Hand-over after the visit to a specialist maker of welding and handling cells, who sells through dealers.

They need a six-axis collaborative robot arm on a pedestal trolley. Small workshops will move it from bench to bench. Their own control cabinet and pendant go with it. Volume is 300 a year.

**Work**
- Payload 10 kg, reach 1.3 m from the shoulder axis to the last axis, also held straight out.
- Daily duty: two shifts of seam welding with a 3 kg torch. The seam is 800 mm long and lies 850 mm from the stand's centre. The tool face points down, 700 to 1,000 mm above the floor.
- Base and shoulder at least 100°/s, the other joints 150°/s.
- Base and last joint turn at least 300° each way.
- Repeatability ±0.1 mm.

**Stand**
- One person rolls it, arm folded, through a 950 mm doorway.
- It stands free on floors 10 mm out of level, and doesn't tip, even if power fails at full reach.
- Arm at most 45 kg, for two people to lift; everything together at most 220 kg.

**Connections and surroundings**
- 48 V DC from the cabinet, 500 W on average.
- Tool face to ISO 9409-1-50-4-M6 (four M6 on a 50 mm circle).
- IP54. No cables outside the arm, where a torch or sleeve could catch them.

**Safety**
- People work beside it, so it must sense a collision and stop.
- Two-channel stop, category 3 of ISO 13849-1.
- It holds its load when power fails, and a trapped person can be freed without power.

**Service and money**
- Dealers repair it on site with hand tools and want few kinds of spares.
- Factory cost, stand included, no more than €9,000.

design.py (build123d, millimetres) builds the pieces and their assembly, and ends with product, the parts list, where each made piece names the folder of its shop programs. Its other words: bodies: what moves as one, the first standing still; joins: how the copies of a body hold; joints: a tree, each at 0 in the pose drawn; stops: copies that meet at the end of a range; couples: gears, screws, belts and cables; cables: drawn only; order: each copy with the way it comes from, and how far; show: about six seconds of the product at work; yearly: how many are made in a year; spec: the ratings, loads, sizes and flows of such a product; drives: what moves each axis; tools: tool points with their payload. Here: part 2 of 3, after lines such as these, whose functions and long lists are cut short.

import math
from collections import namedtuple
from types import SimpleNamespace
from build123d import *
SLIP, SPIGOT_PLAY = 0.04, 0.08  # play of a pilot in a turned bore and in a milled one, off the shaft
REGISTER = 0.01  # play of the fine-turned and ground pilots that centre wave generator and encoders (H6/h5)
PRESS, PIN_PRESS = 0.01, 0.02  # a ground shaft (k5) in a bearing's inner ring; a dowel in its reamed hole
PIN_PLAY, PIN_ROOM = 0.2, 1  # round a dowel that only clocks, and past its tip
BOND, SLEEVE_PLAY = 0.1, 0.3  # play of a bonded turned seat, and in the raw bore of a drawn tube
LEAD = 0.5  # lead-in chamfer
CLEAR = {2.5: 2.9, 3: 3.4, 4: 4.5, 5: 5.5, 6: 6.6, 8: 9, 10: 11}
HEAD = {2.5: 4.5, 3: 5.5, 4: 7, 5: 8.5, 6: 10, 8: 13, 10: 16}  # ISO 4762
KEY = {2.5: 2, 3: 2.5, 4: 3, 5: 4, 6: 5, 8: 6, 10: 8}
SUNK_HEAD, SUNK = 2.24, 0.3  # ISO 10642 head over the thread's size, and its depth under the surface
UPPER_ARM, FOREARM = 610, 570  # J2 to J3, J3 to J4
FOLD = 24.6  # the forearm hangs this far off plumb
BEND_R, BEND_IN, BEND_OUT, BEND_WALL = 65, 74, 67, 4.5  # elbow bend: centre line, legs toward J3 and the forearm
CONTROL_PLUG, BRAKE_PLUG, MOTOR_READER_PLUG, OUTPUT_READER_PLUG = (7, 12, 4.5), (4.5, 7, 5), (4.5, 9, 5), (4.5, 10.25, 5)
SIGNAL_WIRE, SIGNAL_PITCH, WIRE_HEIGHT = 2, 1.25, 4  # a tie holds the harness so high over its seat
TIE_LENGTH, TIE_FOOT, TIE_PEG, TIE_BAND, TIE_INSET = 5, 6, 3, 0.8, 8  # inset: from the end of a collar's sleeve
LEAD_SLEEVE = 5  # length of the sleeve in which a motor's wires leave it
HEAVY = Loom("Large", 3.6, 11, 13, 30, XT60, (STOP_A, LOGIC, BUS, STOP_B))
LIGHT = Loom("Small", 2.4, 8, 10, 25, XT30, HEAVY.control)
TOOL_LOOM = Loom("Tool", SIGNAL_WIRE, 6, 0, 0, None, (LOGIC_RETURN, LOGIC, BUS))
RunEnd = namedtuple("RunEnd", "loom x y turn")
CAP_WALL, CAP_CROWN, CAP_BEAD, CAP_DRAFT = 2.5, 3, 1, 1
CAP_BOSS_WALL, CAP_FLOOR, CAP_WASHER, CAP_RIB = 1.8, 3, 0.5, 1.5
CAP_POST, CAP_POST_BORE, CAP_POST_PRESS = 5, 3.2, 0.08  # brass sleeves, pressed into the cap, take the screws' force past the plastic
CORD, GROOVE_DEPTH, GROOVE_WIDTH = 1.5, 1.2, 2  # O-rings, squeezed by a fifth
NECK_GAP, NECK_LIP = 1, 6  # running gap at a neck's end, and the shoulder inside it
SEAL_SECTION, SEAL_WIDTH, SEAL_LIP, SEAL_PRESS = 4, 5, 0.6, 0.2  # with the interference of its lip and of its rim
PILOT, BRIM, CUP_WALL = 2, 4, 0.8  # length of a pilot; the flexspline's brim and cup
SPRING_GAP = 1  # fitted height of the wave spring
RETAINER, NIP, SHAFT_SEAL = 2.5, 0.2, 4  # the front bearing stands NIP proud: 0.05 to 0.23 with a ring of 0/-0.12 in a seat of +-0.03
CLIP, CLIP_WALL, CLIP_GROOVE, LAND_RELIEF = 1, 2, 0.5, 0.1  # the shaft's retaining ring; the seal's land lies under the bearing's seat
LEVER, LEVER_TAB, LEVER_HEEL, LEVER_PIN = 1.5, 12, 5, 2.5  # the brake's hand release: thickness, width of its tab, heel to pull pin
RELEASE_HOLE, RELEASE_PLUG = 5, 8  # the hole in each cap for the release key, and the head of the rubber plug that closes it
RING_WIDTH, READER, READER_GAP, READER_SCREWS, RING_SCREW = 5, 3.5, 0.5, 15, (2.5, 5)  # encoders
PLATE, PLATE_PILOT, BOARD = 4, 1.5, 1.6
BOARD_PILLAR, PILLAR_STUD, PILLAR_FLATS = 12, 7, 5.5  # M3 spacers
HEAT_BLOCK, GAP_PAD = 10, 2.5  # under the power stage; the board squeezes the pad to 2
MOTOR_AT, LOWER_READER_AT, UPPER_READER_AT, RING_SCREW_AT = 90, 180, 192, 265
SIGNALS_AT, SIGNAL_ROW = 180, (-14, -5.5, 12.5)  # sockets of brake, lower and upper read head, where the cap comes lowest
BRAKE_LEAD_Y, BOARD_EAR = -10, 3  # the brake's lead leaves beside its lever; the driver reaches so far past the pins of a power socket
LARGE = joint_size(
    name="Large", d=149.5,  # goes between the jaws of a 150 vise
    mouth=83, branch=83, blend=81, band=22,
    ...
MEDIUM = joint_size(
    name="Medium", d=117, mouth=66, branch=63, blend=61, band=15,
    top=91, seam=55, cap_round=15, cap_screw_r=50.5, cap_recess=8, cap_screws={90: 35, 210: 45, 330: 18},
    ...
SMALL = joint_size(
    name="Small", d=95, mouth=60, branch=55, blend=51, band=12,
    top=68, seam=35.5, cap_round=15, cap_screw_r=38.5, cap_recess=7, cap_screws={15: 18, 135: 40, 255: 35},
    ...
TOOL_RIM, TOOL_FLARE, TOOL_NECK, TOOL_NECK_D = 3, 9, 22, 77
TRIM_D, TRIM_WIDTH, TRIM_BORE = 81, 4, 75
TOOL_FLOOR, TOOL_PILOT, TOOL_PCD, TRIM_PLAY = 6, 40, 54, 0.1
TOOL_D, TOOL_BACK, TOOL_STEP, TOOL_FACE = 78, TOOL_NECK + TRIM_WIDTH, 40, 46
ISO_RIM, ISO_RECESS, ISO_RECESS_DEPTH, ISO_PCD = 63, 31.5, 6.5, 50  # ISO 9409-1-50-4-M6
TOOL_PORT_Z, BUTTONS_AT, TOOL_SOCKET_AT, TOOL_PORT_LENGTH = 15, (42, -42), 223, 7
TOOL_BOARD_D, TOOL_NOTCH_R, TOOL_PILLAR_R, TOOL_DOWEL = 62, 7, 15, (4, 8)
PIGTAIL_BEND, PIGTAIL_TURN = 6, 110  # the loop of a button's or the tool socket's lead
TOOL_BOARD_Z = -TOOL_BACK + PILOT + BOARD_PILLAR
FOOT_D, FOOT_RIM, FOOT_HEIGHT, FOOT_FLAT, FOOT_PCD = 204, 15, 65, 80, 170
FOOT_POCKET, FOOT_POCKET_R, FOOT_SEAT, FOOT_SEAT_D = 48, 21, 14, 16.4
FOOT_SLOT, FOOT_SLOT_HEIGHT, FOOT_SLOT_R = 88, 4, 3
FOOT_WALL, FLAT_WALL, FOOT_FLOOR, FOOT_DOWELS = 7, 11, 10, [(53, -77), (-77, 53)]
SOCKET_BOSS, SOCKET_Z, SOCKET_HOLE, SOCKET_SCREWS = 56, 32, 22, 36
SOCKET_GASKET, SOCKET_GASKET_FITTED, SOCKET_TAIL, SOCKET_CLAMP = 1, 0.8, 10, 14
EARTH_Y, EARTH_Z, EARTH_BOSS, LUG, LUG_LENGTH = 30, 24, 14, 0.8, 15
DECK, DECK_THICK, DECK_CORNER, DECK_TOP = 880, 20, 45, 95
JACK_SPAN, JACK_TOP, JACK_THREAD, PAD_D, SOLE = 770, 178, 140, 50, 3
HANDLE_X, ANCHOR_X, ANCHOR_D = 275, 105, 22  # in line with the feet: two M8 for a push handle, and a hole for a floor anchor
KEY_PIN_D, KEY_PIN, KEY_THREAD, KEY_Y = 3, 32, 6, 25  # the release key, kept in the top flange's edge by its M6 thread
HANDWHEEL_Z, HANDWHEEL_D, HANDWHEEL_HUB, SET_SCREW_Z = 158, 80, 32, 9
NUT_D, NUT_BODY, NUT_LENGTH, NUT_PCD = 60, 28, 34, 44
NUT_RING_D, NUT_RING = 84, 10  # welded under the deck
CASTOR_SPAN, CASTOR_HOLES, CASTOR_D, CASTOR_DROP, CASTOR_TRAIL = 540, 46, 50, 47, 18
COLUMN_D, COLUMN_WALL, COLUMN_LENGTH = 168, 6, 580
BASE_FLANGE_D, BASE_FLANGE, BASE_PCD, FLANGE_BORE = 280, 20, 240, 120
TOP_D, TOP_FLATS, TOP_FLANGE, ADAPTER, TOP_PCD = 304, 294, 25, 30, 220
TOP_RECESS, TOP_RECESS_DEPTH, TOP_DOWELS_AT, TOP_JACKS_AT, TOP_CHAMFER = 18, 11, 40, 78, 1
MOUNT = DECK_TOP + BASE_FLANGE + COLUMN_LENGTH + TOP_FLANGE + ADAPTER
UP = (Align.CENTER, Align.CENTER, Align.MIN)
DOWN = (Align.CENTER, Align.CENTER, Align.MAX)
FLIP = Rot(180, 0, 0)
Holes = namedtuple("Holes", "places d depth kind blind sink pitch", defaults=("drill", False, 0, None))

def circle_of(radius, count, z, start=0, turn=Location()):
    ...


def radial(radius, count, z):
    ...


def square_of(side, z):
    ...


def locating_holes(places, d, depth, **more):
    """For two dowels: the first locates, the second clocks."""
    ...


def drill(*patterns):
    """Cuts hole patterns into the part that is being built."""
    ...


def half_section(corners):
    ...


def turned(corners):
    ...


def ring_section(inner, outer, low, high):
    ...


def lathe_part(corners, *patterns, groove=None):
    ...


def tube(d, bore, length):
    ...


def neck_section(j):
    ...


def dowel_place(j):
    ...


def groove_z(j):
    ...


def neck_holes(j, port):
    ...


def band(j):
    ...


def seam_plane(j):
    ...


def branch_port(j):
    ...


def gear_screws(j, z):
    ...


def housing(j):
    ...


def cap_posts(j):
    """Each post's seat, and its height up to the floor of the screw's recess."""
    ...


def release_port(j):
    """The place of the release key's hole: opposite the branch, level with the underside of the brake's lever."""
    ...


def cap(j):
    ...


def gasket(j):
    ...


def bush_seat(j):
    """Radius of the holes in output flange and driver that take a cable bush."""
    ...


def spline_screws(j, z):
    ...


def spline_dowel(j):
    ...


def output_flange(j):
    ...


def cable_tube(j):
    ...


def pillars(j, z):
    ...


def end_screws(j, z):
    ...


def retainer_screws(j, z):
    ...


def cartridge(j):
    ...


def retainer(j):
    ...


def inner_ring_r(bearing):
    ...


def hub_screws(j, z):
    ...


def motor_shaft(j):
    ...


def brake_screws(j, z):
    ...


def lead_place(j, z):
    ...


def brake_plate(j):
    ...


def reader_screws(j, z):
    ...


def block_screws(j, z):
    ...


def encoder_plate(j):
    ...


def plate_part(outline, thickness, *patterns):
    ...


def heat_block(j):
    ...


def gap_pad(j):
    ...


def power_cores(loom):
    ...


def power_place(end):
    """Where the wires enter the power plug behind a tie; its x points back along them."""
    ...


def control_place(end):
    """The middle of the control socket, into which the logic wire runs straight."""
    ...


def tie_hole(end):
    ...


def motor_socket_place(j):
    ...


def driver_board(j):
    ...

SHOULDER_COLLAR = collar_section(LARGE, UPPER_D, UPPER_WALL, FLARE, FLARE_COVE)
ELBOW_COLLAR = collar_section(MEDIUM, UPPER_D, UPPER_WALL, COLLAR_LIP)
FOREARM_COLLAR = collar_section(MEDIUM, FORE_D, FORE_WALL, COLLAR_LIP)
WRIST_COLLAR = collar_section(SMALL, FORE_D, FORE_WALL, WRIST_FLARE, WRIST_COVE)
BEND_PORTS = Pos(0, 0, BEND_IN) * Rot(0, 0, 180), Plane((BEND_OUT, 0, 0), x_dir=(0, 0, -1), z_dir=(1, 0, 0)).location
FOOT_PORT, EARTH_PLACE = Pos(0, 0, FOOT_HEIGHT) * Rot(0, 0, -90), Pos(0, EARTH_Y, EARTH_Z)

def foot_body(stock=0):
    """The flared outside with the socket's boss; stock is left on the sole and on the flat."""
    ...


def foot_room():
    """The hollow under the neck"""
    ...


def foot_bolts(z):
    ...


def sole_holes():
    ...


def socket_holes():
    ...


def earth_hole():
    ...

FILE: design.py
def make_foot():
    with BuildPart() as foot:
        add(foot_body())
        add(FOOT_PORT * turned(neck_section(LARGE)))
        add(foot_room(), mode=Mode.SUBTRACT)
        with Locations(FOOT_PORT):
            Cylinder(LARGE.throat_r, 2 * NECK_LIP + 2, mode=Mode.SUBTRACT)
        with BuildSketch(Plane.XZ, Plane.YZ):  # the sole bears on four pads
            RectangleRounded(FOOT_SLOT, 2 * FOOT_SLOT_HEIGHT, FOOT_SLOT_R)
        extrude(amount=FOOT_D, both=True, mode=Mode.SUBTRACT)
        with Locations(*foot_bolts(FOOT_SEAT), EARTH_PLACE):
            Cylinder(FOOT_SEAT_D / 2, 3, align=UP, mode=Mode.SUBTRACT)
        drill(*sole_holes(), *socket_holes(), earth_hole(), *neck_holes(LARGE, FOOT_PORT))
    return foot.part


# ================================================================ tool end
# The ring's big chamfer squeezes an O-ring on to the flange, outside the screws
TOOL_RING = [(TOOL_PILOT / 2, -TOOL_BACK, LEAD), ((TRIM_BORE - BOND) / 2, -TOOL_BACK, GROOVE_WIDTH), ((TRIM_BORE - BOND) / 2, -TOOL_NECK),
             (TOOL_NECK_D / 2, -TOOL_NECK), (TOOL_NECK_D / 2, -TOOL_FLARE), (SMALL.r, -TOOL_RIM), (SMALL.r, 0, 0.4), *neck_section(SMALL)[1:], (SMALL.spigot / 2, 0),
             (SMALL.throat_r, 0), (SMALL.throat_r, TOOL_FLOOR - TOOL_BACK), (TOOL_PILOT / 2, TOOL_FLOOR - TOOL_BACK)]
TRIM_RING = [(TRIM_BORE / 2, -TOOL_BACK, 0.3), (TRIM_D / 2, -TOOL_BACK, 1), (TRIM_D / 2, -TOOL_NECK - TRIM_PLAY, LEAD),
             (TRIM_BORE / 2, -TOOL_NECK - TRIM_PLAY, 0.3)]
TOOL_FLANGE = [(0, ISO_RECESS_DEPTH - TOOL_FACE), (ISO_RECESS / 2, ISO_RECESS_DEPTH - TOOL_FACE), (ISO_RECESS / 2, -TOOL_FACE, LEAD),
               ((ISO_RIM - 0.02) / 2, -TOOL_FACE, LEAD), ((ISO_RIM - 0.02) / 2, -TOOL_STEP), (TOOL_D / 2, -TOOL_STEP, 1.5), (TOOL_D / 2, -TOOL_BACK, 1.5),
               ((TOOL_PILOT - SLIP) / 2, -TOOL_BACK), ((TOOL_PILOT - SLIP) / 2, PILOT - TOOL_BACK, LEAD), (0, PILOT - TOOL_BACK)]
TOOL_PORTS_AT, TOOL_TIE = (*BUTTONS_AT, TOOL_SOCKET_AT), RunEnd(TOOL_LOOM, -TOOL_LOOM.bend - 1.5, 0, 0)
TOOL_DOWEL_PLACE = Rot(0, 0, 105) * Pos(TOOL_PCD / 2, 0, -TOOL_BACK)


def tool_port(angle):
    """A place on the tool ring's neck, square to it."""
    return Rot(0, 0, angle) * Pos(TOOL_NECK_D / 2, 0, -TOOL_PORT_Z) * Rot(0, 90, 0)


def pigtail_place(angle):
    """Where a port's lead rises past the top of the tool board; it loops over along x into its socket."""
    return Rot(0, 0, angle) * Pos(TOOL_NECK_D / 2 - TOOL_PORT_LENGTH - PIGTAIL_BEND, 0, TOOL_BOARD_Z + BOARD) * Rot(0, 0, PIGTAIL_TURN)


def pigtail_socket(angle):
    return pigtail_place(angle) * Pos(2 * PIGTAIL_BEND, 0)


def tool_screws(z):
    return circle_of(TOOL_PCD / 2, 12, z)


def tool_pillars(z):
    return circle_of(TOOL_PILLAR_R, 2, z, 90)


def tool_ring_holes():
    return [Holes(tool_screws(TOOL_FLOOR - TOOL_BACK), CLEAR[3], TOOL_FLOOR + 0.5), *neck_holes(SMALL, Location()),
            Holes([TOOL_DOWEL_PLACE * FLIP], TOOL_DOWEL[0] + PIN_PRESS, TOOL_FLOOR + 1, "ream"),
            Holes([tool_port(angle) for angle in TOOL_PORTS_AT], 8, TOOL_PORT_LENGTH + 1, "tap", pitch=1)]


def tool_flange_holes():
    return [Holes(circle_of(ISO_PCD / 2, 4, -TOOL_FACE, 45, FLIP), 6, 10, "tap", True, 7), Holes(circle_of(ISO_PCD / 2, 1, -TOOL_FACE, 180, FLIP), 6, 7, "ream", True),
            Holes(tool_screws(-TOOL_BACK), 3, 7, "tap", True), Holes(tool_pillars(PILOT - TOOL_BACK), 3, 8, "tap", True),
            Holes([TOOL_DOWEL_PLACE], TOOL_DOWEL[0] - PIN_PRESS, TOOL_DOWEL[1] / 2, "ream", True),
            Holes([Pos(TOOL_D / 2, 0, -(TOOL_BACK + TOOL_STEP) / 2) * Rot(0, 90, 0)], 4, 5, "tap", True)]  # for a cable clip


def make_tool_ring():
    return lathe_part(TOOL_RING, *tool_ring_holes())


def make_trim_ring():
    return lathe_part(TRIM_RING)


def make_tool_flange():
    return lathe_part(TOOL_FLANGE, *tool_flange_holes())


def tool_board_outline():
    with BuildSketch() as outline:
        Circle(TOOL_BOARD_D / 2)
        with Locations(*[Rot(0, 0, angle) * Pos(TOOL_BOARD_D / 2, 0) for angle in TOOL_PORTS_AT]):  # the ports' leads come up through these
            Circle(TOOL_NOTCH_R, mode=Mode.SUBTRACT)
    return outline.sketch


def make_tool_board():
    return plate_part(tool_board_outline(), BOARD, Holes(tool_pillars(BOARD), 3.2, 2), tie_hole(TOOL_TIE))


# ================================================================ trolley
JACK_NUT = [(8, -NUT_LENGTH), (NUT_BODY / 2 - 0.5, -NUT_LENGTH, 1), (NUT_BODY / 2 - 0.5, -DECK_THICK), (NUT_D / 2 - 0.5, -DECK_THICK, 1),
            (NUT_D / 2 - 0.5, 0, 0.8), (8, 0)]


def deck_outline():
    with BuildSketch() as outline:
        RectangleRounded(DECK, DECK, DECK_CORNER)
        with GridLocations(JACK_SPAN, JACK_SPAN, 2, 2):
            Circle(NUT_D / 2, mode=Mode.SUBTRACT)
        with Locations((ANCHOR_X, JACK_SPAN / 2)):
            Circle(ANCHOR_D / 2, mode=Mode.SUBTRACT)
    return outline.sketch


def deck_holes():
    castors = [castor * p * FLIP for castor in square_of(CASTOR_SPAN, 0) for p in square_of(CASTOR_HOLES, 0)]
    return [Holes(circle_of(BASE_PCD / 2, 6, DECK_THICK), 10, DECK_THICK + 0.5, "tap"), Holes(castors, 6, 12, "tap", True),
            Holes([Pos(HANDLE_X, side * JACK_SPAN / 2, DECK_THICK) for side in (1, -1)], 8, DECK_THICK + 0.5, "tap")]


def make_deck():
    return plate_part(deck_outline(), DECK_THICK, *deck_holes())


def ring_outline(d, bore):
    with BuildSketch() as outline:
        Circle(d / 2)
        Circle(bore / 2, mode=Mode.SUBTRACT)
    return outline.sketch


def nut_ring_holes():
    return [Holes(circle_of(NUT_PCD / 2, 4, NUT_RING), 4, NUT_RING + 0.5, "tap")]


def make_nut_ring():
    return plate_part(ring_outline(NUT_RING_D, NUT_BODY), NUT_RING, *nut_ring_holes())


def key_place():
    return Pos(TOP_FLATS / 2, KEY_Y, TOP_FLANGE / 2) * Rot(0, 90, 0)


def make_release_key():
    """Its pin goes through a cap's hole and under the brake's lever, which rises as the head is tilted the other way."""
    pin, tip = KEY_PIN_D / 2, -KEY_THREAD - KEY_PIN
    return lathe_part([(0, tip), (pin, tip, 0.5), (pin, -KEY_THREAD), (3, -KEY_THREAD, LEAD), (3, 0), (8, 0, LEAD), (8, 20, 1), (0, 20)])


def jack_nut_holes():
    return [Holes(circle_of(NUT_PCD / 2, 4, 0), CLEAR[4], DECK_THICK + 0.5, sink=SUNK_HEAD * 4 + 2 * SUNK)]


def make_jack_nut():
    return lathe_part(JACK_NUT, *jack_nut_holes())


def make_column():
    return tube(COLUMN_D, COLUMN_D - 2 * COLUMN_WALL, COLUMN_LENGTH)


def base_flange_holes():
    return [Holes(circle_of(BASE_PCD / 2, 6, BASE_FLANGE), CLEAR[10], BASE_FLANGE + 0.5)]


def make_base_flange():
    return plate_part(ring_outline(BASE_FLANGE_D, FLANGE_BORE), BASE_FLANGE, *base_flange_holes())


def top_outline(bore=0):
    with BuildSketch() as outline:
        Circle(TOP_D / 2)
        Rectangle(TOP_FLATS, TOP_FLATS, mode=Mode.INTERSECT)
        if bore:
            Circle(bore / 2, mode=Mode.SUBTRACT)
    return outline.sketch


def top_dowels(z):
    return circle_of(TOP_PCD / 2, 2, z, TOP_DOWELS_AT)


def top_flange_holes():
    hook = Pos(0, -TOP_FLATS / 2, TOP_FLANGE / 2) * Rot(90, 0, 0)  # takes the pendant's hook
    return [Holes(circle_of(TOP_PCD / 2, 6, TOP_FLANGE), 10, TOP_FLANGE + 0.5, "tap"), Holes(top_dowels(TOP_FLANGE), 10 - PIN_PRESS, 15, "ream", True),
            Holes([hook], 8, 16, "tap", True, 11), Holes([key_place()], 6, KEY_THREAD + 2, "tap", True),
            Holes([key_place()], KEY_PIN_D + 1, KEY_THREAD + KEY_PIN + 2, blind=True)]


def make_top_flange():
    with BuildPart() as flange:
        extrude(top_outline(FLANGE_BORE), amount=TOP_FLANGE)
        chamfer(flange.faces().sort_by(Axis.Z)[-1].outer_wire().edges(), TOP_CHAMFER)
        drill(*top_flange_holes())
    return flange.part


def adapter_plate_holes():
    return [Holes(circle_of(TOP_PCD / 2, 6, ADAPTER), CLEAR[10], ADAPTER + 0.5), Holes(foot_bolts(ADAPTER), 8, 18, "tap", True),
            Holes([Pos(x, y, ADAPTER) for x, y in FOOT_DOWELS], 6 - PIN_PRESS, 10, "ream", True), *locating_holes(top_dowels(ADAPTER), 10, ADAPTER + 1, sink=14),
            Holes(circle_of(TOP_PCD / 2 + 5, 2, ADAPTER, TOP_JACKS_AT), 6, 12, "tap", True)]


def make_adapter_plate():
    with BuildPart() as plate:
        extrude(top_outline(), amount=ADAPTER)
        chamfer(plate.edges().group_by(Axis.Z)[-1], TOP_CHAMFER)
        with Locations(*circle_of(TOP_PCD / 2, 6, ADAPTER)):
            Cylinder(TOP_RECESS / 2, TOP_RECESS_DEPTH, align=DOWN, mode=Mode.SUBTRACT)
        drill(*adapter_plate_holes())
    return plate.part


# ================================================================ bought parts of a drive
def raceway(j, play):
    """The vee in which the crossed rollers run."""
    r, low, high = j.spline_d / 2 + 0.5 + play, j.z_race, j.z_back - BRIM
    middle, roller = (low + high) / 2, j.gear_size / 8
    return [(r, middle - roller), (r + roller, middle), (r, middle + roller)]


def circular_spline(j):
    return lathe_part([(j.pitch_d / 2, j.z_gear), ((j.spline_d - SLIP) / 2, j.z_gear, LEAD), ((j.spline_d - SLIP) / 2, j.z_gear + j.spline_width),
                       (j.pitch_d / 2, j.z_gear + j.spline_width)], Holes(spline_screws(j, j.z_gear), j.spline_screw[0], j.spline_width - 2),
                      Holes([spline_dowel(j) * FLIP], j.dowel[0] + PIN_PRESS, j.dowel[1] / 2 + PIN_ROOM))


def inner_race(j):
    vee, low, high = raceway(j, 0), j.z_gear + j.spline_width, j.z_back - BRIM - 0.5
    return lathe_part([(j.pitch_d / 2 + 2, low), (vee[0][0], low), *vee, (vee[0][0], high), (j.pitch_d / 2 + 2, high)])


def outer_race(j):
    vee, r, high = raceway(j, 0.04), (j.gear_d - SLIP) / 2, j.z_back - BRIM
    return lathe_part([(vee[0][0], j.z_race), (r, j.z_race, 0.3), (r, high), (vee[0][0], high), *vee[::-1]],
                      Holes(gear_screws(j, j.z_race), CLEAR[j.gear_screw[0]], j.gear_length))


def flexspline(j):
    cup, r, brim, z_web = j.pitch_d / 2 - 0.1, (j.gear_d - SLIP) / 2, j.gear_pilot / 2, j.z_back - PILOT - 1
    return lathe_part([(cup - CUP_WALL, j.z_gear + 2), (cup, j.z_gear + 2), (cup, z_web - CUP_WALL), (brim, z_web - CUP_WALL), (brim, j.z_back - BRIM),
                       (r, j.z_back - BRIM), (r, j.z_back, LEAD), (brim, j.z_back), (brim, z_web), (cup - CUP_WALL, z_web)],
                      Holes(gear_screws(j, j.z_race), CLEAR[j.gear_screw[0]], j.gear_length))


def wave_generator(j):
    """The oval cam and its thin bearing, at their mean diameter."""
    cam, recess = j.pitch_d / 2 - CUP_WALL - 0.2, (j.hub_pcd + HEAD[j.hub_screw[0]] + 1) / 2
    low, high = j.z_gear + 2.5, j.z_gear + j.spline_width - 2
    return lathe_part([(recess, low), (cam, low, LEAD), (cam, high, LEAD), (recess + 2, high), (recess + 2, j.z_nose), (j.nose_d / 2, j.z_nose, LEAD),
                       (j.nose_d / 2, j.z_hub), (recess, j.z_hub)], Holes(hub_screws(j, j.z_hub), CLEAR[j.hub_screw[0]], j.hub_screw[1]))


def stator(j):
    inner, outer, top = j.stator_bore / 2, (j.stator_d - BOND) / 2, j.z_stack + j.stack
    with BuildPart() as wound:
        revolve(half_section(ring_section(inner, outer, j.z_stack, top)), Axis.Z)
        chamfer(wound.edges().filter_by(GeomType.CIRCLE).group_by(SortBy.RADIUS)[-1], 0.4)
        revolve(half_section([(*corner, 1) for corner in ring_section(inner + 1, outer - 1.5, j.z_stack - j.end_turns, top + j.end_turns)]), Axis.Z)
        with Locations(*circle_of(inner, 18, j.z_stack, 10)):  # slot openings
            Box(1.6, 1.5, j.stack, align=UP, mode=Mode.SUBTRACT)
    return wound.part


def rotor(j):
    r = j.stator_bore / 2 - 0.5
    with BuildPart() as magnets:
        revolve(half_section([(j.rotor_bore / 2, j.z_stack, LEAD), *ring_section(j.rotor_bore / 2, r, j.z_stack, j.z_stack + j.stack)[1:]]), Axis.Z)
        with Locations(*circle_of(r, 16, j.z_stack, 10)):  # gaps between the poles
            Box(4, 1.2, j.stack, align=UP, mode=Mode.SUBTRACT)
    return magnets.part


def brake_seat(j):
    return j.z_brake + j.brake_screw[1] - 5


def brake(j):
    """Pressure plate, room for the disc, then armature, springs and coil."""
    bore, room, z, top = j.rear.d / 2 + 2, j.brake_pcd / 2 - 3, j.z_brake, j.z_brake + j.brake_width
    with BuildPart() as body:
        revolve(half_section([(bore, z), (j.brake_d / 2, z, 0.3), (j.brake_d / 2, top, LEAD), (bore, top), (bore, z + 5.6), (room, z + 5.6),
                              (room, z + 2.4), (bore, z + 2.4)]), Axis.Z)
        d = j.brake_screw[0]
        drill(Holes(brake_screws(j, top), CLEAR[d], j.brake_width + 1), Holes(brake_screws(j, top), HEAD[d] + 0.5, top - brake_seat(j)),
              Holes(lever_pins(j), LEVER_PIN + PIN_PLAY, j.brake_width / 2))
    return body.part


def lever_pins(j):
    return circle_of(j.brake_pcd / 2, 2, j.z_brake + j.brake_width, 90)


def brake_lever(j):
    """A yoke on the brake's back, with its tab over the lowest part of the housing's rim.

    A finger, or the release key through the cap, lifts the tab 2 mm, with 15 N at most; the yoke rocks on its heels, and two pins draw the armature off the disc. Let go, the springs close the brake.
    """
    top = j.z_brake + j.brake_width
    with BuildPart() as lever:
        with BuildSketch(Plane.XY.offset(top)):
            Circle(j.brake_d / 2 - LEAD)
            with Locations((LEVER_HEEL, 0)):
                Rectangle(j.d, j.d, align=(Align.MIN, Align.CENTER), mode=Mode.SUBTRACT)
            RectangleRounded(j.cartridge_d / 2, LEVER_TAB, 3, align=(Align.MAX, Align.CENTER))
            Circle(j.ring_d / 2 + 1.5, mode=Mode.SUBTRACT)
        extrude(amount=LEVER)
        with Locations(*lever_pins(j)):
            Cylinder(LEVER_PIN / 2, j.brake_width / 2, align=DOWN)
        drill(Holes(brake_screws(j, top + LEVER)[:1], HEAD[j.brake_screw[0]] + 0.5, LEVER + 0.5))
    return lever.part


def brake_disc(j):
    with BuildPart() as disc:
        with Locations((0, 0, j.z_brake + 2.5)):
            Cylinder(j.brake_pcd / 2 - 3.5, 3, align=UP)
            Cylinder(j.tail_d / 2 + 3, 8, align=UP)
        with BuildSketch(Plane.XY.offset(j.z_brake)):
            Circle((j.tail_d + SLIP) / 2)
            Rectangle(j.flats + SLIP, j.d, mode=Mode.INTERSECT)
        extrude(amount=j.brake_width, mode=Mode.SUBTRACT)
    return disc.part


def ring_screw(r):
    """A place at that radius on the axis of an encoder ring's set screw. It bears on a thin wall, so it takes 0.1 N m only, and threadlocker keeps it."""
    return Rot(0, 0, RING_SCREW_AT) * Pos(r, 0, RING_WIDTH / 2) * Rot(0, 90, 0)


def ring_hole(j, bore):
    return Holes([ring_screw(j.ring_d / 2)], RING_SCREW[0], (j.ring_d - bore) / 2 + 0.3)


def motor_encoder_ring(j):
    """Stands on a shoulder of the shaft, with the magnet track on its upper face."""
    return lathe_part([(*corner, 0.2) for corner in ring_section(j.tip_d / 2, j.ring_d / 2, 0, RING_WIDTH)], ring_hole(j, j.tip_d))


def output_encoder_ring(j):
    """The magnet track is on its lower face. Its hub stands on the bearing's inner ring, which sets the reading gap."""
    bore, nose, low = j.guide.bore / 2, inner_ring_r(j.guide), j.guide.flange - READER - READER_GAP
    return lathe_part([(bore, low, 0.3), (nose, low), (nose, low + 0.5), (bore + 3, low + 0.5), (bore + 3, 0), (j.ring_d / 2, 0, 0.2), (j.ring_d / 2, RING_WIDTH, 0.2),
                       (bore, RING_WIDTH, 0.2)], ring_hole(j, j.guide.bore))


def encoder_head(j):
    inner, outer = max(j.ring_d / 2 - 6, j.guide.d / 2 + 1.5), j.lead_r + 3
    with BuildPart() as head:
        with BuildSketch():
            with Locations(((inner + outer) / 2, 0)):
                RectangleRounded(outer - inner, READER_SCREWS + 6, 2)
        extrude(amount=READER)
        drill(Holes(reader_screws(j, READER), CLEAR[2.5], READER + 1))
    return head.part

def lip_seal(j):
    inner, outer, z = (j.spigot - SEAL_LIP) / 2, (j.spigot + SEAL_PRESS) / 2 + SEAL_SECTION, LEAD - j.mouth
    return lathe_part([(inner + 0.8, z), (outer, z), (outer, z + SEAL_WIDTH), (outer - 1.2, z + SEAL_WIDTH), (outer - 1.2, z + 1.5), (inner + 1.8, z + 1.5),
                       (inner + 1.2, z + 4.5), (inner, z + 4), (inner, z + 3.2)])


def sealing_ring(shaft, d, z, width):
    """Its lip faces the gear's grease."""
    lip, back, outer = (shaft - SEAL_LIP / 2) / 2, shaft / 2 + 0.4, (d + SEAL_PRESS) / 2
    return lathe_part([(lip, z + 0.5), (back, z), (back + 0.6, z + 1.8), (outer - 1, z + 1.8), (outer - 1, z), (outer, z), (outer, z + width, 0.3), (back, z + width)])


def grease_seal(j):
    """Turns with the wave generator, and keeps the gear's grease from creeping along the cable tube to the brake."""
    return sealing_ring(j.tube_d, j.nose_d, j.z_hub, j.nose_seal)


def shaft_seal(j):
    """Keeps the gear's grease from the motor and the brake."""
    return sealing_ring(j.front.bore - LAND_RELIEF, j.seal_d, j.z_seal, SHAFT_SEAL)


def retaining_ring(j):
    floor = j.front.bore / 2 - CLIP_GROOVE
    with BuildPart() as ring:
        revolve(half_section(ring_section(floor, floor + CLIP_WALL, j.z_front - CLIP, j.z_front)), Axis.Z)
        with Locations((floor, 0, j.z_front)):
            Box(4 * CLIP_WALL, 2 * CLIP_WALL, 4 * CLIP, mode=Mode.SUBTRACT)
    return ring.part


def cable_bush(j):
    bore, neck, length = j.tube_bore / 2 - 0.1, bush_seat(j) + 0.2, j.z_tube - j.z_web
    return lathe_part([(bore, -length), (neck, -length, 0.4), (neck, 0), (neck + 0.8, 0), (neck + 0.8, 1), (bore, 1, LEAD)])


def lead_sleeve(j):
    """Stretched over the three wires, it fills the width of the brake plate's notch."""
    d = j.phase_wire
    with BuildPart() as sleeve:
        with BuildSketch():
            SlotOverall(j.notch, j.notch - 2 * d, rotation=90)
            SlotOverall(3 * d + 0.2, d + 0.2, rotation=90, mode=Mode.SUBTRACT)
        extrude(amount=LEAD_SLEEVE)
    return sleeve.part


def ribbon_width(loom):
    return sum(core.d for core in (*power_cores(loom), *loom.control))


def cable_tie(loom):
    """Drawn tight round the harness, which runs along x; its arrowhead snaps through a hole."""
    peg, width = TIE_PEG / 2 - 0.05, ribbon_width(loom)
    with BuildPart() as tie:
        Box(TIE_LENGTH, TIE_FOOT, WIRE_HEIGHT - loom.wire / 2 - 0.2, align=UP)
        revolve(half_section([(0, 0), (peg, 0), (peg, -BOARD), (peg + 0.4, -BOARD - 0.25), (0.9, -BOARD - 1.6), (0, -BOARD - 1.6)]), Axis.Z)
        Box(1.2, 2 * TIE_PEG, 2 * BOARD, align=DOWN, mode=Mode.SUBTRACT)
        with BuildSketch(Plane.YZ):
            with Locations((0, WIRE_HEIGHT)):
                SlotOverall(width + 2 * TIE_BAND, loom.wire + 2 * TIE_BAND)
                with Locations((-width / 2 - 1.5, 0)):  # the lock
                    Rectangle(2.5, 3)
                SlotOverall(width, loom.wire, mode=Mode.SUBTRACT)
        extrude(amount=1.25, both=True)
    return tie.part


def plug(size):
    """A board socket with its keyed plug in it."""
    length, width, height = size
    with BuildPart() as pair:
        Box(length, width, height - 1.5, align=UP)
        Box(length - 1, width - 1.5, height, align=UP)
        with Locations((-length / 2, width / 4, 1)):  # keyway
            Box(1.6, 1.2, height, align=UP, mode=Mode.SUBTRACT)
    return pair.part


def power_plug(kind):
    """An angled board socket with its plug in it, whose wires leave at the origin along x. The plug's two bevels key it."""
    grip = kind.length / 4
    with BuildPart() as pair:
        Box(grip, kind.width, kind.height, align=(Align.MAX, Align.CENTER, Align.MIN))
        chamfer(pair.edges().filter_by(Axis.X).group_by(Axis.Y)[-1], kind.height / 3)
        with Locations((-grip, 0)):
            Box(kind.length - grip, kind.width, kind.height, align=(Align.MAX, Align.CENTER, Align.MIN))
    return pair.part


def ball_groove(b, play):
    r, deep = inner_ring_r(b) + play, 0.05 * (b.d - b.bore)
    return [(r - out * deep, share * b.width) for out, share in ((0, 0.25), (1, 0.42), (1, 0.58), (0, 0.75))]


def bearing_inner(b):
    return lathe_part([(b.bore / 2, 0, 0.3), (inner_ring_r(b), 0), *ball_groove(b, 0), (inner_ring_r(b), b.width), (b.bore / 2, b.width, 0.3)])


def bearing_outer(b):
    """The outer ring with balls and seals."""
    balls, ring = inner_ring_r(b) + 0.02, b.d / 2 - 0.2 * (b.d - b.bore)
    rim = ring_section(b.d / 2, b.d / 2 + b.flange, b.width - b.flange, b.width)[:3] if b.flange else [(b.d / 2, b.width, 0.3)]
    return lathe_part([(balls, 0.3), (ring, 0.3), (ring, 0), (b.d / 2, 0, 0.3), *rim, (ring, b.width), (ring, b.width - 0.3),
                       (balls, b.width - 0.3), *ball_groove(b, 0.02)[::-1]])


def wave_spring(j):
    return tube(j.rear.d - 1, j.rear.d - 4, SPRING_GAP + 0.2)


# ================================================================ other bought parts
def screw(d, length, sunk=False):
    head = [(d / 2, (1 - SUNK_HEAD) * d / 2), (SUNK_HEAD * d / 2, 0)] if sunk else [(d / 2, 0), (HEAD[d] / 2, 0), (HEAD[d] / 2, d, d / 10)]
    top = head[-1][1]
    with BuildPart() as bolt:
        revolve(half_section([(0, -length), (d / 2, -length, 0.12 * d), *head, (0, top)]), Axis.Z)
        with BuildSketch(Plane.XY.offset(top)):
            RegularPolygon(KEY[d] * (0.4 if sunk else 0.5), 6, major_radius=False)
        extrude(amount=-0.5 * d, mode=Mode.SUBTRACT)
    return bolt.part


def o_ring(bore):
    with BuildPart() as ring:
        Torus((bore + CORD) / 2, CORD / 2)
    return ring.part


def dowel(d, length):
    return lathe_part([(0, 0), (d / 2, 0, 0.3), (d / 2, length, 0.3), (0, length)])


def set_screw(d, length):
    with BuildPart() as grub:
        revolve(half_section([(0, -length), (d / 2, -length, 0.12 * d), (d / 2, 0), (0, 0)]), Axis.Z)
        with BuildSketch():
            RegularPolygon(d / 4, 6, major_radius=False)
        extrude(amount=-0.6 * d, mode=Mode.SUBTRACT)
    return grub.part


def cap_post(length):
    """The screw, at 0.4 N m, clamps washer, sleeve and lug, metal on metal. The washer's rim holds the cap against its gasket, with about 25 N."""
    return lathe_part([(CAP_POST_BORE / 2, 0), (CAP_POST / 2, 0, 0.3), (CAP_POST / 2, length, 0.2), (CAP_POST_BORE / 2, length)])


def make_release_plug():
    """It pulls out by its head. Behind the cap's wall it is a little thicker, which keeps it in."""
    r, head = RELEASE_HOLE / 2, RELEASE_PLUG / 2
    return lathe_part([(0, -CAP_WALL - 1.7), (r - 0.5, -CAP_WALL - 1.7), (r + 0.2, -CAP_WALL - 0.8), (r + 0.1, -CAP_WALL - 0.3), (r + 0.1, 0),
                       (head, 0), (head, 2.5, LEAD), (0, 2.5)])


def make_pillar():
    with BuildPart() as spacer:
        with BuildSketch():
            RegularPolygon(PILLAR_FLATS / 2, 6, major_radius=False, rotation=30)
        extrude(amount=BOARD_PILLAR)
        Cylinder(1.5, PILLAR_STUD, align=DOWN)
        drill(Holes([Pos(0, 0, BOARD_PILLAR)], 3, 8))
    return spacer.part


def make_base_socket():
    with BuildPart() as socket:
        with BuildSketch():
            RectangleRounded(SOCKET_SCREWS + 8, 32, 3)
        extrude(amount=4)
        with BuildSketch():
            RectangleRounded(25, 25, 3)
        extrude(amount=22)
        Cylinder(SOCKET_HOLE / 2 - 0.5, SOCKET_TAIL, align=DOWN)
        with BuildSketch(Plane.XY.offset(-SOCKET_TAIL)):  # the clamp behind the contacts grips the harness
            RectangleRounded(ribbon_width(HEAVY) + 7, HEAVY.wire + 3, 1)
            SlotOverall(ribbon_width(HEAVY), HEAVY.wire, mode=Mode.SUBTRACT)
        extrude(amount=-SOCKET_CLAMP)
        with Locations((0, 0, -SOCKET_TAIL)):
            Box(ribbon_width(HEAVY) + 3, 3 * HEAVY.wire, SOCKET_CLAMP - 5, align=DOWN, mode=Mode.SUBTRACT)
        with Locations((0, 0, 14)):  # pins for the locking lever
            Cylinder(2, 31, rotation=(90, 0, 0))
        with BuildSketch(Plane.XY.offset(22)):
            RectangleRounded(21, 21, 2)
            with Locations((-5, 5), (5, 5), (0, 0)):  # motor supply, return and earth
                Circle(1.5, mode=Mode.SUBTRACT)
            with Locations((0, -6)):
                with GridLocations(2.7, 0, 7, 1):  # the two stop lines at the ends, then their screens, logic supply and bus
                    Circle(0.5, mode=Mode.SUBTRACT)
            with Locations((0, 10)):
                Rectangle(3, 3, mode=Mode.SUBTRACT)
        extrude(amount=-10, mode=Mode.SUBTRACT)
        drill(Holes(circle_of(SOCKET_SCREWS / 2, 2, 4), CLEAR[3], 5))
    return socket.part


def make_socket_gasket():
    with BuildPart() as seal:
        with BuildSketch():
            RectangleRounded(SOCKET_SCREWS + 8, 32, 3)
            Circle(SOCKET_HOLE / 2, mode=Mode.SUBTRACT)
        extrude(amount=SOCKET_GASKET)
        drill(Holes(circle_of(SOCKET_SCREWS / 2, 2, SOCKET_GASKET), CLEAR[3], 2))
    return seal.part


def make_earth_lug():
    with BuildPart() as lug:
        with BuildSketch():
            Circle(4)
            Rectangle(4, LUG_LENGTH, align=(Align.CENTER, Align.MIN))
            Circle(2.15, mode=Mode.SUBTRACT)
        extrude(amount=LUG)
        with Locations((0, LUG_LENGTH - 3, 2.4)):
            Cylinder(2.3, 6, rotation=(90, 0, 0))
    return lug.part


def make_button():
    return lathe_part([(0, -TOOL_PORT_LENGTH), (4, -TOOL_PORT_LENGTH, LEAD), (4, 0), (5.5, 0), (5.5, 1.2, LEAD), (3.5, 1.2), (3.5, 2.2, LEAD), (0, 2.2)])


def make_tool_socket():
    return lathe_part([(0, -TOOL_PORT_LENGTH), (4, -TOOL_PORT_LENGTH, LEAD), (4, 0), (5.5, 0), (5.5, 3, LEAD), (4, 3), (4, 10, LEAD), (2.8, 10), (2.8, 5), (0, 5)])


def make_levelling_foot():
    with BuildPart() as foot:
        revolve(half_section([(0, 10), (8, 10, 3), (8, JACK_TOP, 1), (0, JACK_TOP)]), Axis.Z)
        with BuildSketch(Plane.XY.offset(JACK_TOP - JACK_THREAD)):
            RegularPolygon(12, 6, major_radius=False)
        extrude(amount=-14)
    return foot.part


def make_levelling_pad():
    return lathe_part([(0, SOLE), (PAD_D / 2, SOLE), (PAD_D / 2, 14, 2), (12, 20), (8, 20), (8, 10, 3), (0, 10)])


def make_levelling_sole():
    return lathe_part([(0, 0), (PAD_D / 2, 0, 1), (PAD_D / 2, SOLE), (0, SOLE)])


def make_handwheel():
    r, hub, depth = HANDWHEEL_D / 2, HANDWHEEL_HUB / 2, JACK_TOP - HANDWHEEL_Z
    with BuildPart() as wheel:
        with BuildSketch(Plane.XZ):
            with BuildLine():
                Polyline((r - 10, 45), (r / 2, 37), (0, 37), (0, depth), (8, depth), (8, 0), (hub, 0), (hub, 22), (r - 5, 31))
                ThreePointArc((r - 5, 31), (r, 39), (r - 10, 45))
            make_face()
        revolve(axis=Axis.Z)
        with Locations(*circle_of(r + 22.5, 8, 40, 15)):  # finger flutes
            Cylinder(25, 24, mode=Mode.SUBTRACT)
        drill(Holes([Pos(hub, 0, SET_SCREW_Z) * Rot(0, 90, 0)], 5, hub - 7))
    return wheel.part


def make_castor_plate():
    with BuildPart() as plate:
        with BuildSketch():
            RectangleRounded(CASTOR_HOLES + 16, CASTOR_HOLES + 16, 6)
        extrude(amount=-3)
        revolve(half_section([(0, -16), (8, -16), (8, -14), (5, -14), (5, -9), (22, -9), (22, 0), (0, 0)]), Axis.Z)  # race and king pin
        drill(Holes(square_of(CASTOR_HOLES, 0), CLEAR[6], 4))
    return plate.part


def make_castor_fork():
    with BuildPart() as fork:
        with Locations((0, 0, -9.02)):
            Cylinder(22, 8, align=DOWN)
        with BuildSketch(Plane.XZ) as cheek:
            Polygon((-15, -16), (CASTOR_TRAIL - 6, -CASTOR_DROP - 8), (CASTOR_TRAIL + 10, -CASTOR_DROP - 8), (20, -16), align=None)
            fillet(cheek.vertices().group_by(Axis.Y)[0], 6)
        extrude(amount=16, both=True)
        with Locations((0, 0, -19)):
            Box(100, 26, 60, align=DOWN, mode=Mode.SUBTRACT)
        with Locations((CASTOR_TRAIL, 0, -CASTOR_DROP)):
            Cylinder(4, 35, rotation=(90, 0, 0))
        revolve(half_section([(0, -20), (9, -20), (9, -13.95), (5.05, -13.95), (5.05, 0), (0, 0)]), Axis.Z, mode=Mode.SUBTRACT)
    return fork.part


def make_castor_wheel():
    return lathe_part([(4.05, -12.7), (CASTOR_D / 2, -12.7, 3), (CASTOR_D / 2, 12.7, 3), (4.05, 12.7)])


# ================================================================ the made pieces of the three joint sizes
def make_large_housing():
    return housing(LARGE)


def make_medium_housing():
    return housing(MEDIUM)


def make_small_housing():
    return housing(SMALL)


def make_large_cap():
    return cap(LARGE)


def make_medium_cap():
    return cap(MEDIUM)


def make_small_cap():
    return cap(SMALL)


def make_large_gasket():
    return gasket(LARGE)


def make_medium_gasket():
    return gasket(MEDIUM)


def make_small_gasket():
    return gasket(SMALL)


def make_large_band():
    return band(LARGE)


def make_medium_band():
    return band(MEDIUM)


def make_small_band():
    return band(SMALL)


def make_large_output_flange():
    return output_flange(LARGE)


def make_medium_output_flange():
    return output_flange(MEDIUM)


def make_small_output_flange():
    return output_flange(SMALL)


def make_large_cable_tube():
    return cable_tube(LARGE)


def make_medium_cable_tube():
    return cable_tube(MEDIUM)


def make_small_cable_tube():
    return cable_tube(SMALL)


def make_large_cartridge():
    return cartridge(LARGE)


def make_medium_cartridge():
    return cartridge(MEDIUM)


def make_small_cartridge():
    return cartridge(SMALL)


def make_large_motor_shaft():
    return motor_shaft(LARGE)


def make_medium_motor_shaft():
    return motor_shaft(MEDIUM)


def make_small_motor_shaft():
    return motor_shaft(SMALL)


def make_large_brake_plate():
    return brake_plate(LARGE)


def make_medium_brake_plate():
    return brake_plate(MEDIUM)


def make_small_brake_plate():
    return brake_plate(SMALL)


def make_large_encoder_plate():
    return encoder_plate(LARGE)


def make_medium_encoder_plate():
    return encoder_plate(MEDIUM)


def make_small_encoder_plate():
    return encoder_plate(SMALL)


def make_large_retainer():
    return retainer(LARGE)


def make_medium_retainer():
    return retainer(MEDIUM)


def make_small_retainer():
    return retainer(SMALL)


def make_large_heat_block():
    return heat_block(LARGE)


def make_medium_heat_block():
    return heat_block(MEDIUM)


def make_small_heat_block():
    return heat_block(SMALL)


def make_large_gap_pad():
    return gap_pad(LARGE)


def make_medium_gap_pad():
    return gap_pad(MEDIUM)


def make_small_gap_pad():
    return gap_pad(SMALL)


def make_large_driver_board():
    return driver_board(LARGE)


def make_medium_driver_board():
    return driver_board(MEDIUM)


def make_small_driver_board():
    return driver_board(SMALL)


# ================================================================ where the axes lie
def frame(origin, z, x):
    return Plane(origin, x_dir=x, z_dir=z).location


def way(place, x, y, z):
    """A direction of that place, in the product's frame."""
    return (place * Pos(x, y, z)).position - place.position


def listed(vector):
    return [round(v, 5) + 0 for v in vector]


ALONG_FOREARM = Vector(math.sin(math.radians(FOLD)), 0, -math.cos(math.radians(FOLD)))
WRIST_STEP = SMALL.reach + SMALL.branch
FOOT, SOCKET_BACK = Pos(0, 0, MOUNT), FOOT_FLAT + SOCKET_GASKET_FITTED - SOCKET_TAIL
INWARD = FOOT * Rot(0, 0, -90)  # its x runs from the base socket to the axis
J1 = frame((0, 0, MOUNT + FOOT_HEIGHT + LARGE.reach), (0, 0, 1), (0, -1, 0))
J2 = frame(J1.position + (0, -LARGE.branch - LARGE.reach, 0), (0, -1, 0), (0, 0, 1))
J3 = frame(J2.position + (0, 0, UPPER_ARM), (0, -1, 0), (0, 0, -1))
BEND = frame(J3.position + (0, MEDIUM.reach + BEND_IN, 0), (0, -1, 0), ALONG_FOREARM)
J4 = frame(BEND.position + ALONG_FOREARM * FOREARM, (0, 1, 0), -ALONG_FOREARM)
J5 = frame(J4.position + (0, -WRIST_STEP, 0), (0, 0, 1), (0, 1, 0))
J6 = frame(J5.position + (0, 0, -WRIST_STEP), (0, 1, 0), (0, 0, 1))
TOOL = J6 * Pos(0, 0, -SMALL.reach)

# A collar's piece, half section and size of joint, its link, the neck that takes it, and the harness that is tied in it
Collar = namedtuple("Collar", "name section size body port loom")
SHOULDER = Collar("Shoulder collar", SHOULDER_COLLAR, LARGE, "upper arm", J2 * branch_port(LARGE), HEAVY)
ELBOW = Collar("Elbow collar", ELBOW_COLLAR, MEDIUM, "upper arm", J3 * branch_port(MEDIUM), HEAVY)
KNEE = Collar("Forearm collar", FOREARM_COLLAR, MEDIUM, "forearm", BEND * BEND_PORTS[1], LIGHT)
WRIST = Collar("Wrist collar", WRIST_COLLAR, SMALL, "forearm", J4 * branch_port(SMALL), LIGHT)

# case: the link that carries housing and motor; out: the link on the output flange; port: the neck that takes that flange
Axle = namedtuple("Axle", "name size place case out port axis posed")
LINKS = ["base", "shoulder", "upper arm", "forearm", "wrist 1", "wrist 2", "tool end"]
AXLES = [Axle("J1", LARGE, J1, "shoulder", "base", FOOT * FOOT_PORT, (0, 0, 1), 0),
         Axle("J2", LARGE, J2, "upper arm", "shoulder", J1 * branch_port(LARGE), (0, 1, 0), 0),
         Axle("J3", MEDIUM, J3, "upper arm", "forearm", BEND * BEND_PORTS[0], (0, 1, 0), 180 - FOLD),
         Axle("J4", SMALL, J4, "forearm", "wrist 1", J5 * branch_port(SMALL), (0, 1, 0), FOLD),
         Axle("J5", SMALL, J5, "wrist 1", "wrist 2", J6 * branch_port(SMALL), (0, 0, -1), 0),
         Axle("J6", SMALL, J6, "wrist 2", "tool end", TOOL, (0, -1, 0), 0)]

# ================================================================ copies, joins and order of assembly
# All screws and pillars of the arm but those of caps and earth are set in medium threadlocker, which the joins don't list
# Bands and O-rings are stretched over their seats; the order calls that "opened"
places, bodies = {}, {link: [] for link in LINKS}
joins, joints, stops, couples, drives, cables = [], [], [], [], [], []


def one(piece, body, place):
    places.setdefault(piece, []).append(place)
    name = f"{piece}-{len(places[piece])}"
    bodies.setdefault(body, []).append(name)
    return name


def put(copies, place, side=1, travel=60):
    """A step: the copies come along that place's z, from above or below."""
    return {"put": [copies] if isinstance(copies, str) else copies, "from": listed(way(place, 0, 0, side)), "travel": travel}


def fit(piece, body, place, spots, travel=60):
    """A step for a pattern of screws, pins or pillars that all point one way."""
    return put([one(piece, body, place * spot) for spot in spots], place * spots[0], 1, travel)


def group(name, steps, place, side=1, travel=120):
    return [{"group": name, "steps": steps}, put("@" + name, place, side, travel)]


def screw_name(size, kind="Screw"):
    return f"{kind} M{size[0]}x{size[1]}"


def neck_dowel(j, neck, body, port):
    pin = one("Dowel {}x{}".format(*j.dowel), body, port * dowel_place(j) * Pos(0, 0, -j.dowel[1] / 2))
    joins.append([pin, neck, "press"])
    return put(pin, port, 1, 30)


def spigot_ring(j, body, port):
    return {"put": [one(f"O-ring {j.spigot - 2 * CORD:g}", body, port * Pos(0, 0, groove_z(j)))], "in_place": "opened"}


def neck_fastening(j, neck, body, port):
    """The radial screws, set in sealing threadlocker, and the elastic band that is stretched over them and lies between two shoulders."""
    steps = [fit(screw_name(j.neck_screw, "Sunk screw"), body, port, [spot], 20) for spot in radial(j.neck_r - SUNK, j.neck_screws, j.neck / 2)]
    cover = one(f"{j.name} band", body, port)
    return [*steps, {"put": [cover], "in_place": "opened"}]


# A station of a lead: its link, a point, the way that it runs there, and the side to which its wires spread.
def station(body, place, x, z, dx, dz):
    return body, (place * Pos(x, 0, z)).position, way(place, dx, 0, dz).normalized(), way(place, 0, 1, 0)


def quarter(body, place, x, z, radius, start, turn):
    """Three stations on a quarter circle about (x, z)."""
    angles = [math.radians(start + turn * 45 * k) for k in range(3)]
    return [station(body, place, x + radius * math.cos(a), z + radius * math.sin(a), -turn * math.sin(a), turn * math.cos(a)) for a in angles]


def lead(d, finish, stations):
    cables.append({"d": d, "finish": finish, "through": [[body, listed(point), listed(along)] for body, point, along, _ in stations]})


def lead_slope(j):
    """Where the motor's wires have bent out of the winding; they run on along its z, at 45 degrees."""
    bend = j.rise_y - j.motor_y
    return lead_place(j, j.z_stack + j.stack + j.end_turns) * Pos(bend, 0) * Rot(0, 45, 0) * Pos(-bend, 0)


def motor_lead(j, body, at):
    """Three wires slant out between cartridge and brake, rise past the flats of plate and driver, and are plugged in from the side on top."""
    bend, z_plug = j.rise_y - j.motor_y, j.z_board + BOARD + j.motor_plug.height / 2
    run = (j.rise_y - j.lead_r - 2 * bend) * math.sqrt(2) + 2 * bend
    for k in (1, 0, -1):
        slope, side = at * lead_slope(j) * Pos(0, k * j.phase_wire), at * Rot(0, 0, MOTOR_AT) * Pos(0, k * j.motor_plug.pitch)
        lead(j.phase_wire, "orange rubber", [*quarter(body, slope, bend, 0, bend, 270, -1)[1:], *quarter(body, slope, -bend, run, bend, 0, 1)[:2],
                                             *quarter(body, side, j.motor_y, z_plug - bend, bend, 0, 1)])


def service_loop(j, body, side, start, y):
    """A signal lead that runs out past the encoder plate, turns back, and is plugged in from the side under the driver's rim."""
    x_turn, rise = j.board_r - 1.5, Vector(start[0], y, j.z_board - BRAKE_PLUG[2] / 2) - start
    plane, bend = side * frame((0, *start[1:]), rise, (1, 0, 0)), min(7, rise.length / 2 - 0.25)
    lead(SIGNAL_WIRE, "grey rubber", [station(body, plane, start[0], 0, 1, 0), *quarter(body, plane, x_turn, bend, bend, 270, 1),
                                      *quarter(body, plane, x_turn, rise.length - bend, bend, 0, 1), station(body, plane, j.signal_x + BRAKE_PLUG[0] / 2, rise.length, -1, 0)])


def harness_tie(loom, seat, body, place):
    tie = one(f"{loom.name} cable tie", body, place)
    joins.append([tie, seat, "snap"])
    return put(tie, place, 1, 15)


def harness_end(end, board, body, face):
    """Steps: the sockets of a run of the harness on a board's face, and the tie that takes its pull and twist off them."""
    sockets = [one("Control socket", body, face * control_place(end))]
    if end.loom.plug:
        sockets.append(one(f"{end.loom.name} power socket", body, face * power_place(end)))
    joins.extend([socket, board, "solder"] for socket in sockets)
    return [put(sockets, face), harness_tie(end.loom, board, body, face * Pos(end.x, end.y))]


def build_joint(axle):
    """Places all parts of one joint. Gives its housing, the steps that build it on the bench, and those that close it.

    It comes apart the other way round: each encoder ring is held by a set screw, so the output flange draws out with its tube.
    """
    name, j, at, case, out = axle[:5]
    spin, turned_out, face = f"{name} rotor", axle.port * Pos(0, 0, j.reach), at * Pos(0, 0, j.z_board + BOARD)

    def part(piece, body, place=at):
        return one(f"{j.name} {piece}", body, place)

    def ball_bearing(b, body, z):
        return [one(f"Bearing {b.number} inner", body, at * Pos(0, 0, z)), one(f"Bearing {b.number} outer", case, at * Pos(0, 0, z))]

    def encoder_ring(piece, body, place, seat):
        return [put(part(piece, body, place), at), fit(screw_name(RING_SCREW, "Set screw"), body, place, [ring_screw(seat / 2 + RING_SCREW[1])], 25)]

    shell, can, coils, end_plate, magnet, seal, lip = (part(p, case) for p in ("housing", "cartridge", "stator", "brake plate", "brake", "lip seal", "shaft seal"))
    shaft, poles, disc, cam, wiper, clip = (part(p, spin) for p in ("motor shaft", "rotor", "brake disc", "wave generator", "grease seal", "retaining ring"))
    cup, race, cover, lever = (part(p, case) for p in ("flexspline", "outer race", "retainer", "brake lever"))
    flange, spline, inner = (part(p, out, turned_out) for p in ("output flange", "circular spline", "inner race"))
    front, rear, guide = ball_bearing(j.front, spin, j.z_front), ball_bearing(j.rear, spin, j.z_rear), ball_bearing(j.guide, out, j.z_guide)
    spring, sleeve = part("wave spring", case, at * Pos(0, 0, j.z_rear + j.rear.width)), part("lead sleeve", case, at * lead_slope(j))
    pipe = part("cable tube", out, turned_out * Pos(0, 0, j.z_tube))
    pin = one("Dowel {}x{}".format(*j.dowel), out, turned_out * spline_dowel(j) * Pos(0, 0, PIN_ROOM - j.dowel[1] / 2))  # set in retaining compound
    bushes = [part("cable bush", out, turned_out * Pos(0, 0, j.z_web) * FLIP), part("cable bush", case, face)]
    plate, board = part("encoder plate", case, at * Pos(0, 0, j.z_plate)), part("driver board", case, at * Pos(0, 0, j.z_board))
    block, pad = part("heat block", case, at * Pos(0, 0, j.z_top)), part("gap pad", case, at * Pos(0, 0, j.z_top + HEAT_BLOCK))
    motor_socket, side, below = part("motor socket", case, face * motor_socket_place(j)), at * Rot(0, 0, SIGNALS_AT), []
    motor_lead(j, case, at)
    exits = {"Brake socket": (math.sqrt((j.brake_d / 2) ** 2 - BRAKE_LEAD_Y ** 2), BRAKE_LEAD_Y, j.z_brake + j.brake_width - 3),
             "Motor encoder socket": (j.lead_r + 3, 0, j.z_plate - READER / 2),
             "Output encoder socket": ((j.lead_r + 3) / math.cos(math.radians(UPPER_READER_AT - SIGNALS_AT)), 0, j.z_top + READER / 2)}
    for (piece, start), y in zip(exits.items(), SIGNAL_ROW):
        below.append(one(piece, case, side * Pos(j.signal_x, y, j.z_board) * FLIP))
        service_loop(j, case, side, start, y)
    joins.extend([a, b, "glue"] for a, b in ((coils, can), (poles, shaft), (pipe, flange), (pin, spline), (pad, block), (sleeve, end_plate)))
    joins.extend([a, b, "press"] for a, b in ((front[0], shaft), (rear[0], shaft), (seal, shell), (wiper, cam), (lip, cover),
                                              (bushes[0], flange), (bushes[1], board)))
    joins.extend([[clip, shaft, "snap"], *([socket, board, "solder"] for socket in (motor_socket, *below))])

    inner_link, outer_link = sorted((case, out), key=LINKS.index)
    # a turn each way, without stops; the controller also keeps the links off each other and the stand, so J3 uses about 160 each way
    joints.append({"name": name, "type": "hinge", "on": inner_link, "moves": outer_link, "at": listed((at * Pos(0, 0, raceway(j, 0)[1][1])).position),
                   "axis": axle.axis, "range": [-360 - axle.posed, 360 - axle.posed]})
    joints.append({"name": spin, "type": "hinge", "on": case, "moves": spin, "at": listed((at * Pos(0, 0, j.z_ring)).position), "axis": axle.axis})
    couples.append({"follows": spin, "drive": name, "ratio": j.ratio if case == inner_link else -j.ratio, "between": [cam, spline], "unit": True})
    drives.append({"joint": name, "by": [coils, poles], "rated": j.rated, "peak": j.peak, "speed": j.speed, "brake": True})

    # the front bearing is the fixed one; the motor's wires, plug and all, are laid into the brake plate's open notch, and their sleeve is bonded there
    motor = [{"put": [can]}, put(front, at, -1), put(cover, at, -1),
             fit(screw_name(j.retainer_screw, "Sunk screw"), case, at, retainer_screws(j, j.z_front - RETAINER)), put(coils, at),
             *group(f"{name} shaft", [{"put": [shaft]}, put(poles, at, 1, 80), put(rear, at)], at), put(clip, at, -1), put(lip, at, -1),
             put(spring, at), put(end_plate, at), put(sleeve, at), fit("Screw M3x12", case, at, end_screws(j, j.z_brake)), put([magnet, disc, lever], at),
             fit(screw_name(j.brake_screw), case, at, brake_screws(j, brake_seat(j))),
             *encoder_ring("motor encoder ring", spin, at * Pos(0, 0, j.z_tail - RING_WIDTH), j.tip_d - SLIP)]
    encoders = [{"put": [plate]}, put(block, at), fit("Screw M3x10", case, at, block_screws(j, j.z_plate))]
    for piece, spot in (("motor encoder head", at * Rot(0, 0, LOWER_READER_AT) * Pos(0, 0, j.z_plate) * FLIP),
                        ("output encoder head", at * Rot(0, 0, UPPER_READER_AT) * Pos(0, 0, j.z_top))):
        encoders += [put(part(piece, case, spot), spot), fit("Screw M2.5x6", case, spot, reader_screws(j, READER))]
    driver = [{"put": [board]}, put(motor_socket, at), put(below, at, -1), put(bushes[1], at), *(step for tie in j.ties for step in harness_end(tie, board, case, face))]
    steps = [{"put": [shell]}, neck_dowel(j, shell, case, at * branch_port(j)), *group(f"{name} motor", motor, at, -1, 160),
             put([cup, race, inner, spline, cam], at, -1, 80), fit(screw_name(j.gear_screw), case, at, gear_screws(j, j.z_race), 90),
             put(wiper, at, -1), fit(screw_name(j.hub_screw), spin, at, hub_screws(j, j.z_hub), 80), put(seal, at, -1), put(pin, at, -1),
             *group(f"{name} output", [{"put": [flange]}, put(pipe, at), put(bushes[0], at, -1)], at, -1, 180),
             fit(screw_name(j.spline_screw), out, turned_out, spline_screws(j, j.z_web)), spigot_ring(j, out, axle.port),
             *group(f"{name} encoders", encoders, at), put(guide, at), fit("Pillar", case, at, pillars(j, j.z_top)),
             *encoder_ring("output encoder ring", out, at * Pos(0, 0, j.z_top + READER + READER_GAP), j.guide.bore - REGISTER),
             put(pad, at), *group(f"{name} driver", driver, at),
             fit("Screw M3x8", case, at, pillars(j, j.z_board + BOARD))]
    recesses = [seat * Pos(0, 0, height) for seat, height in cap_posts(j)]
    bolts = [one(screw_name((3, length), "Bright screw"), case, at * recess * Pos(0, 0, CAP_WASHER)) for recess, length in zip(recesses, j.cap_screws.values())]
    lid, posts = part("cap", case), [one(f"Cap post {height} long", case, at * seat) for seat, height in cap_posts(j)]
    bung = one("Release plug", case, at * release_port(j))
    joins.extend([pressed, lid, "press"] for pressed in (*posts, bung))
    closing = [put(part("gasket", case, at * seam_plane(j).location), at), *group(f"{name} cap", [{"put": [lid]}, put(posts, at, -1), put(bung, at * release_port(j), 1, 20)], at, 1, 60),
               fit("Sealing washer", case, at, recesses, 30), put(bolts, at, 1, 70)]
    return shell, steps, closing
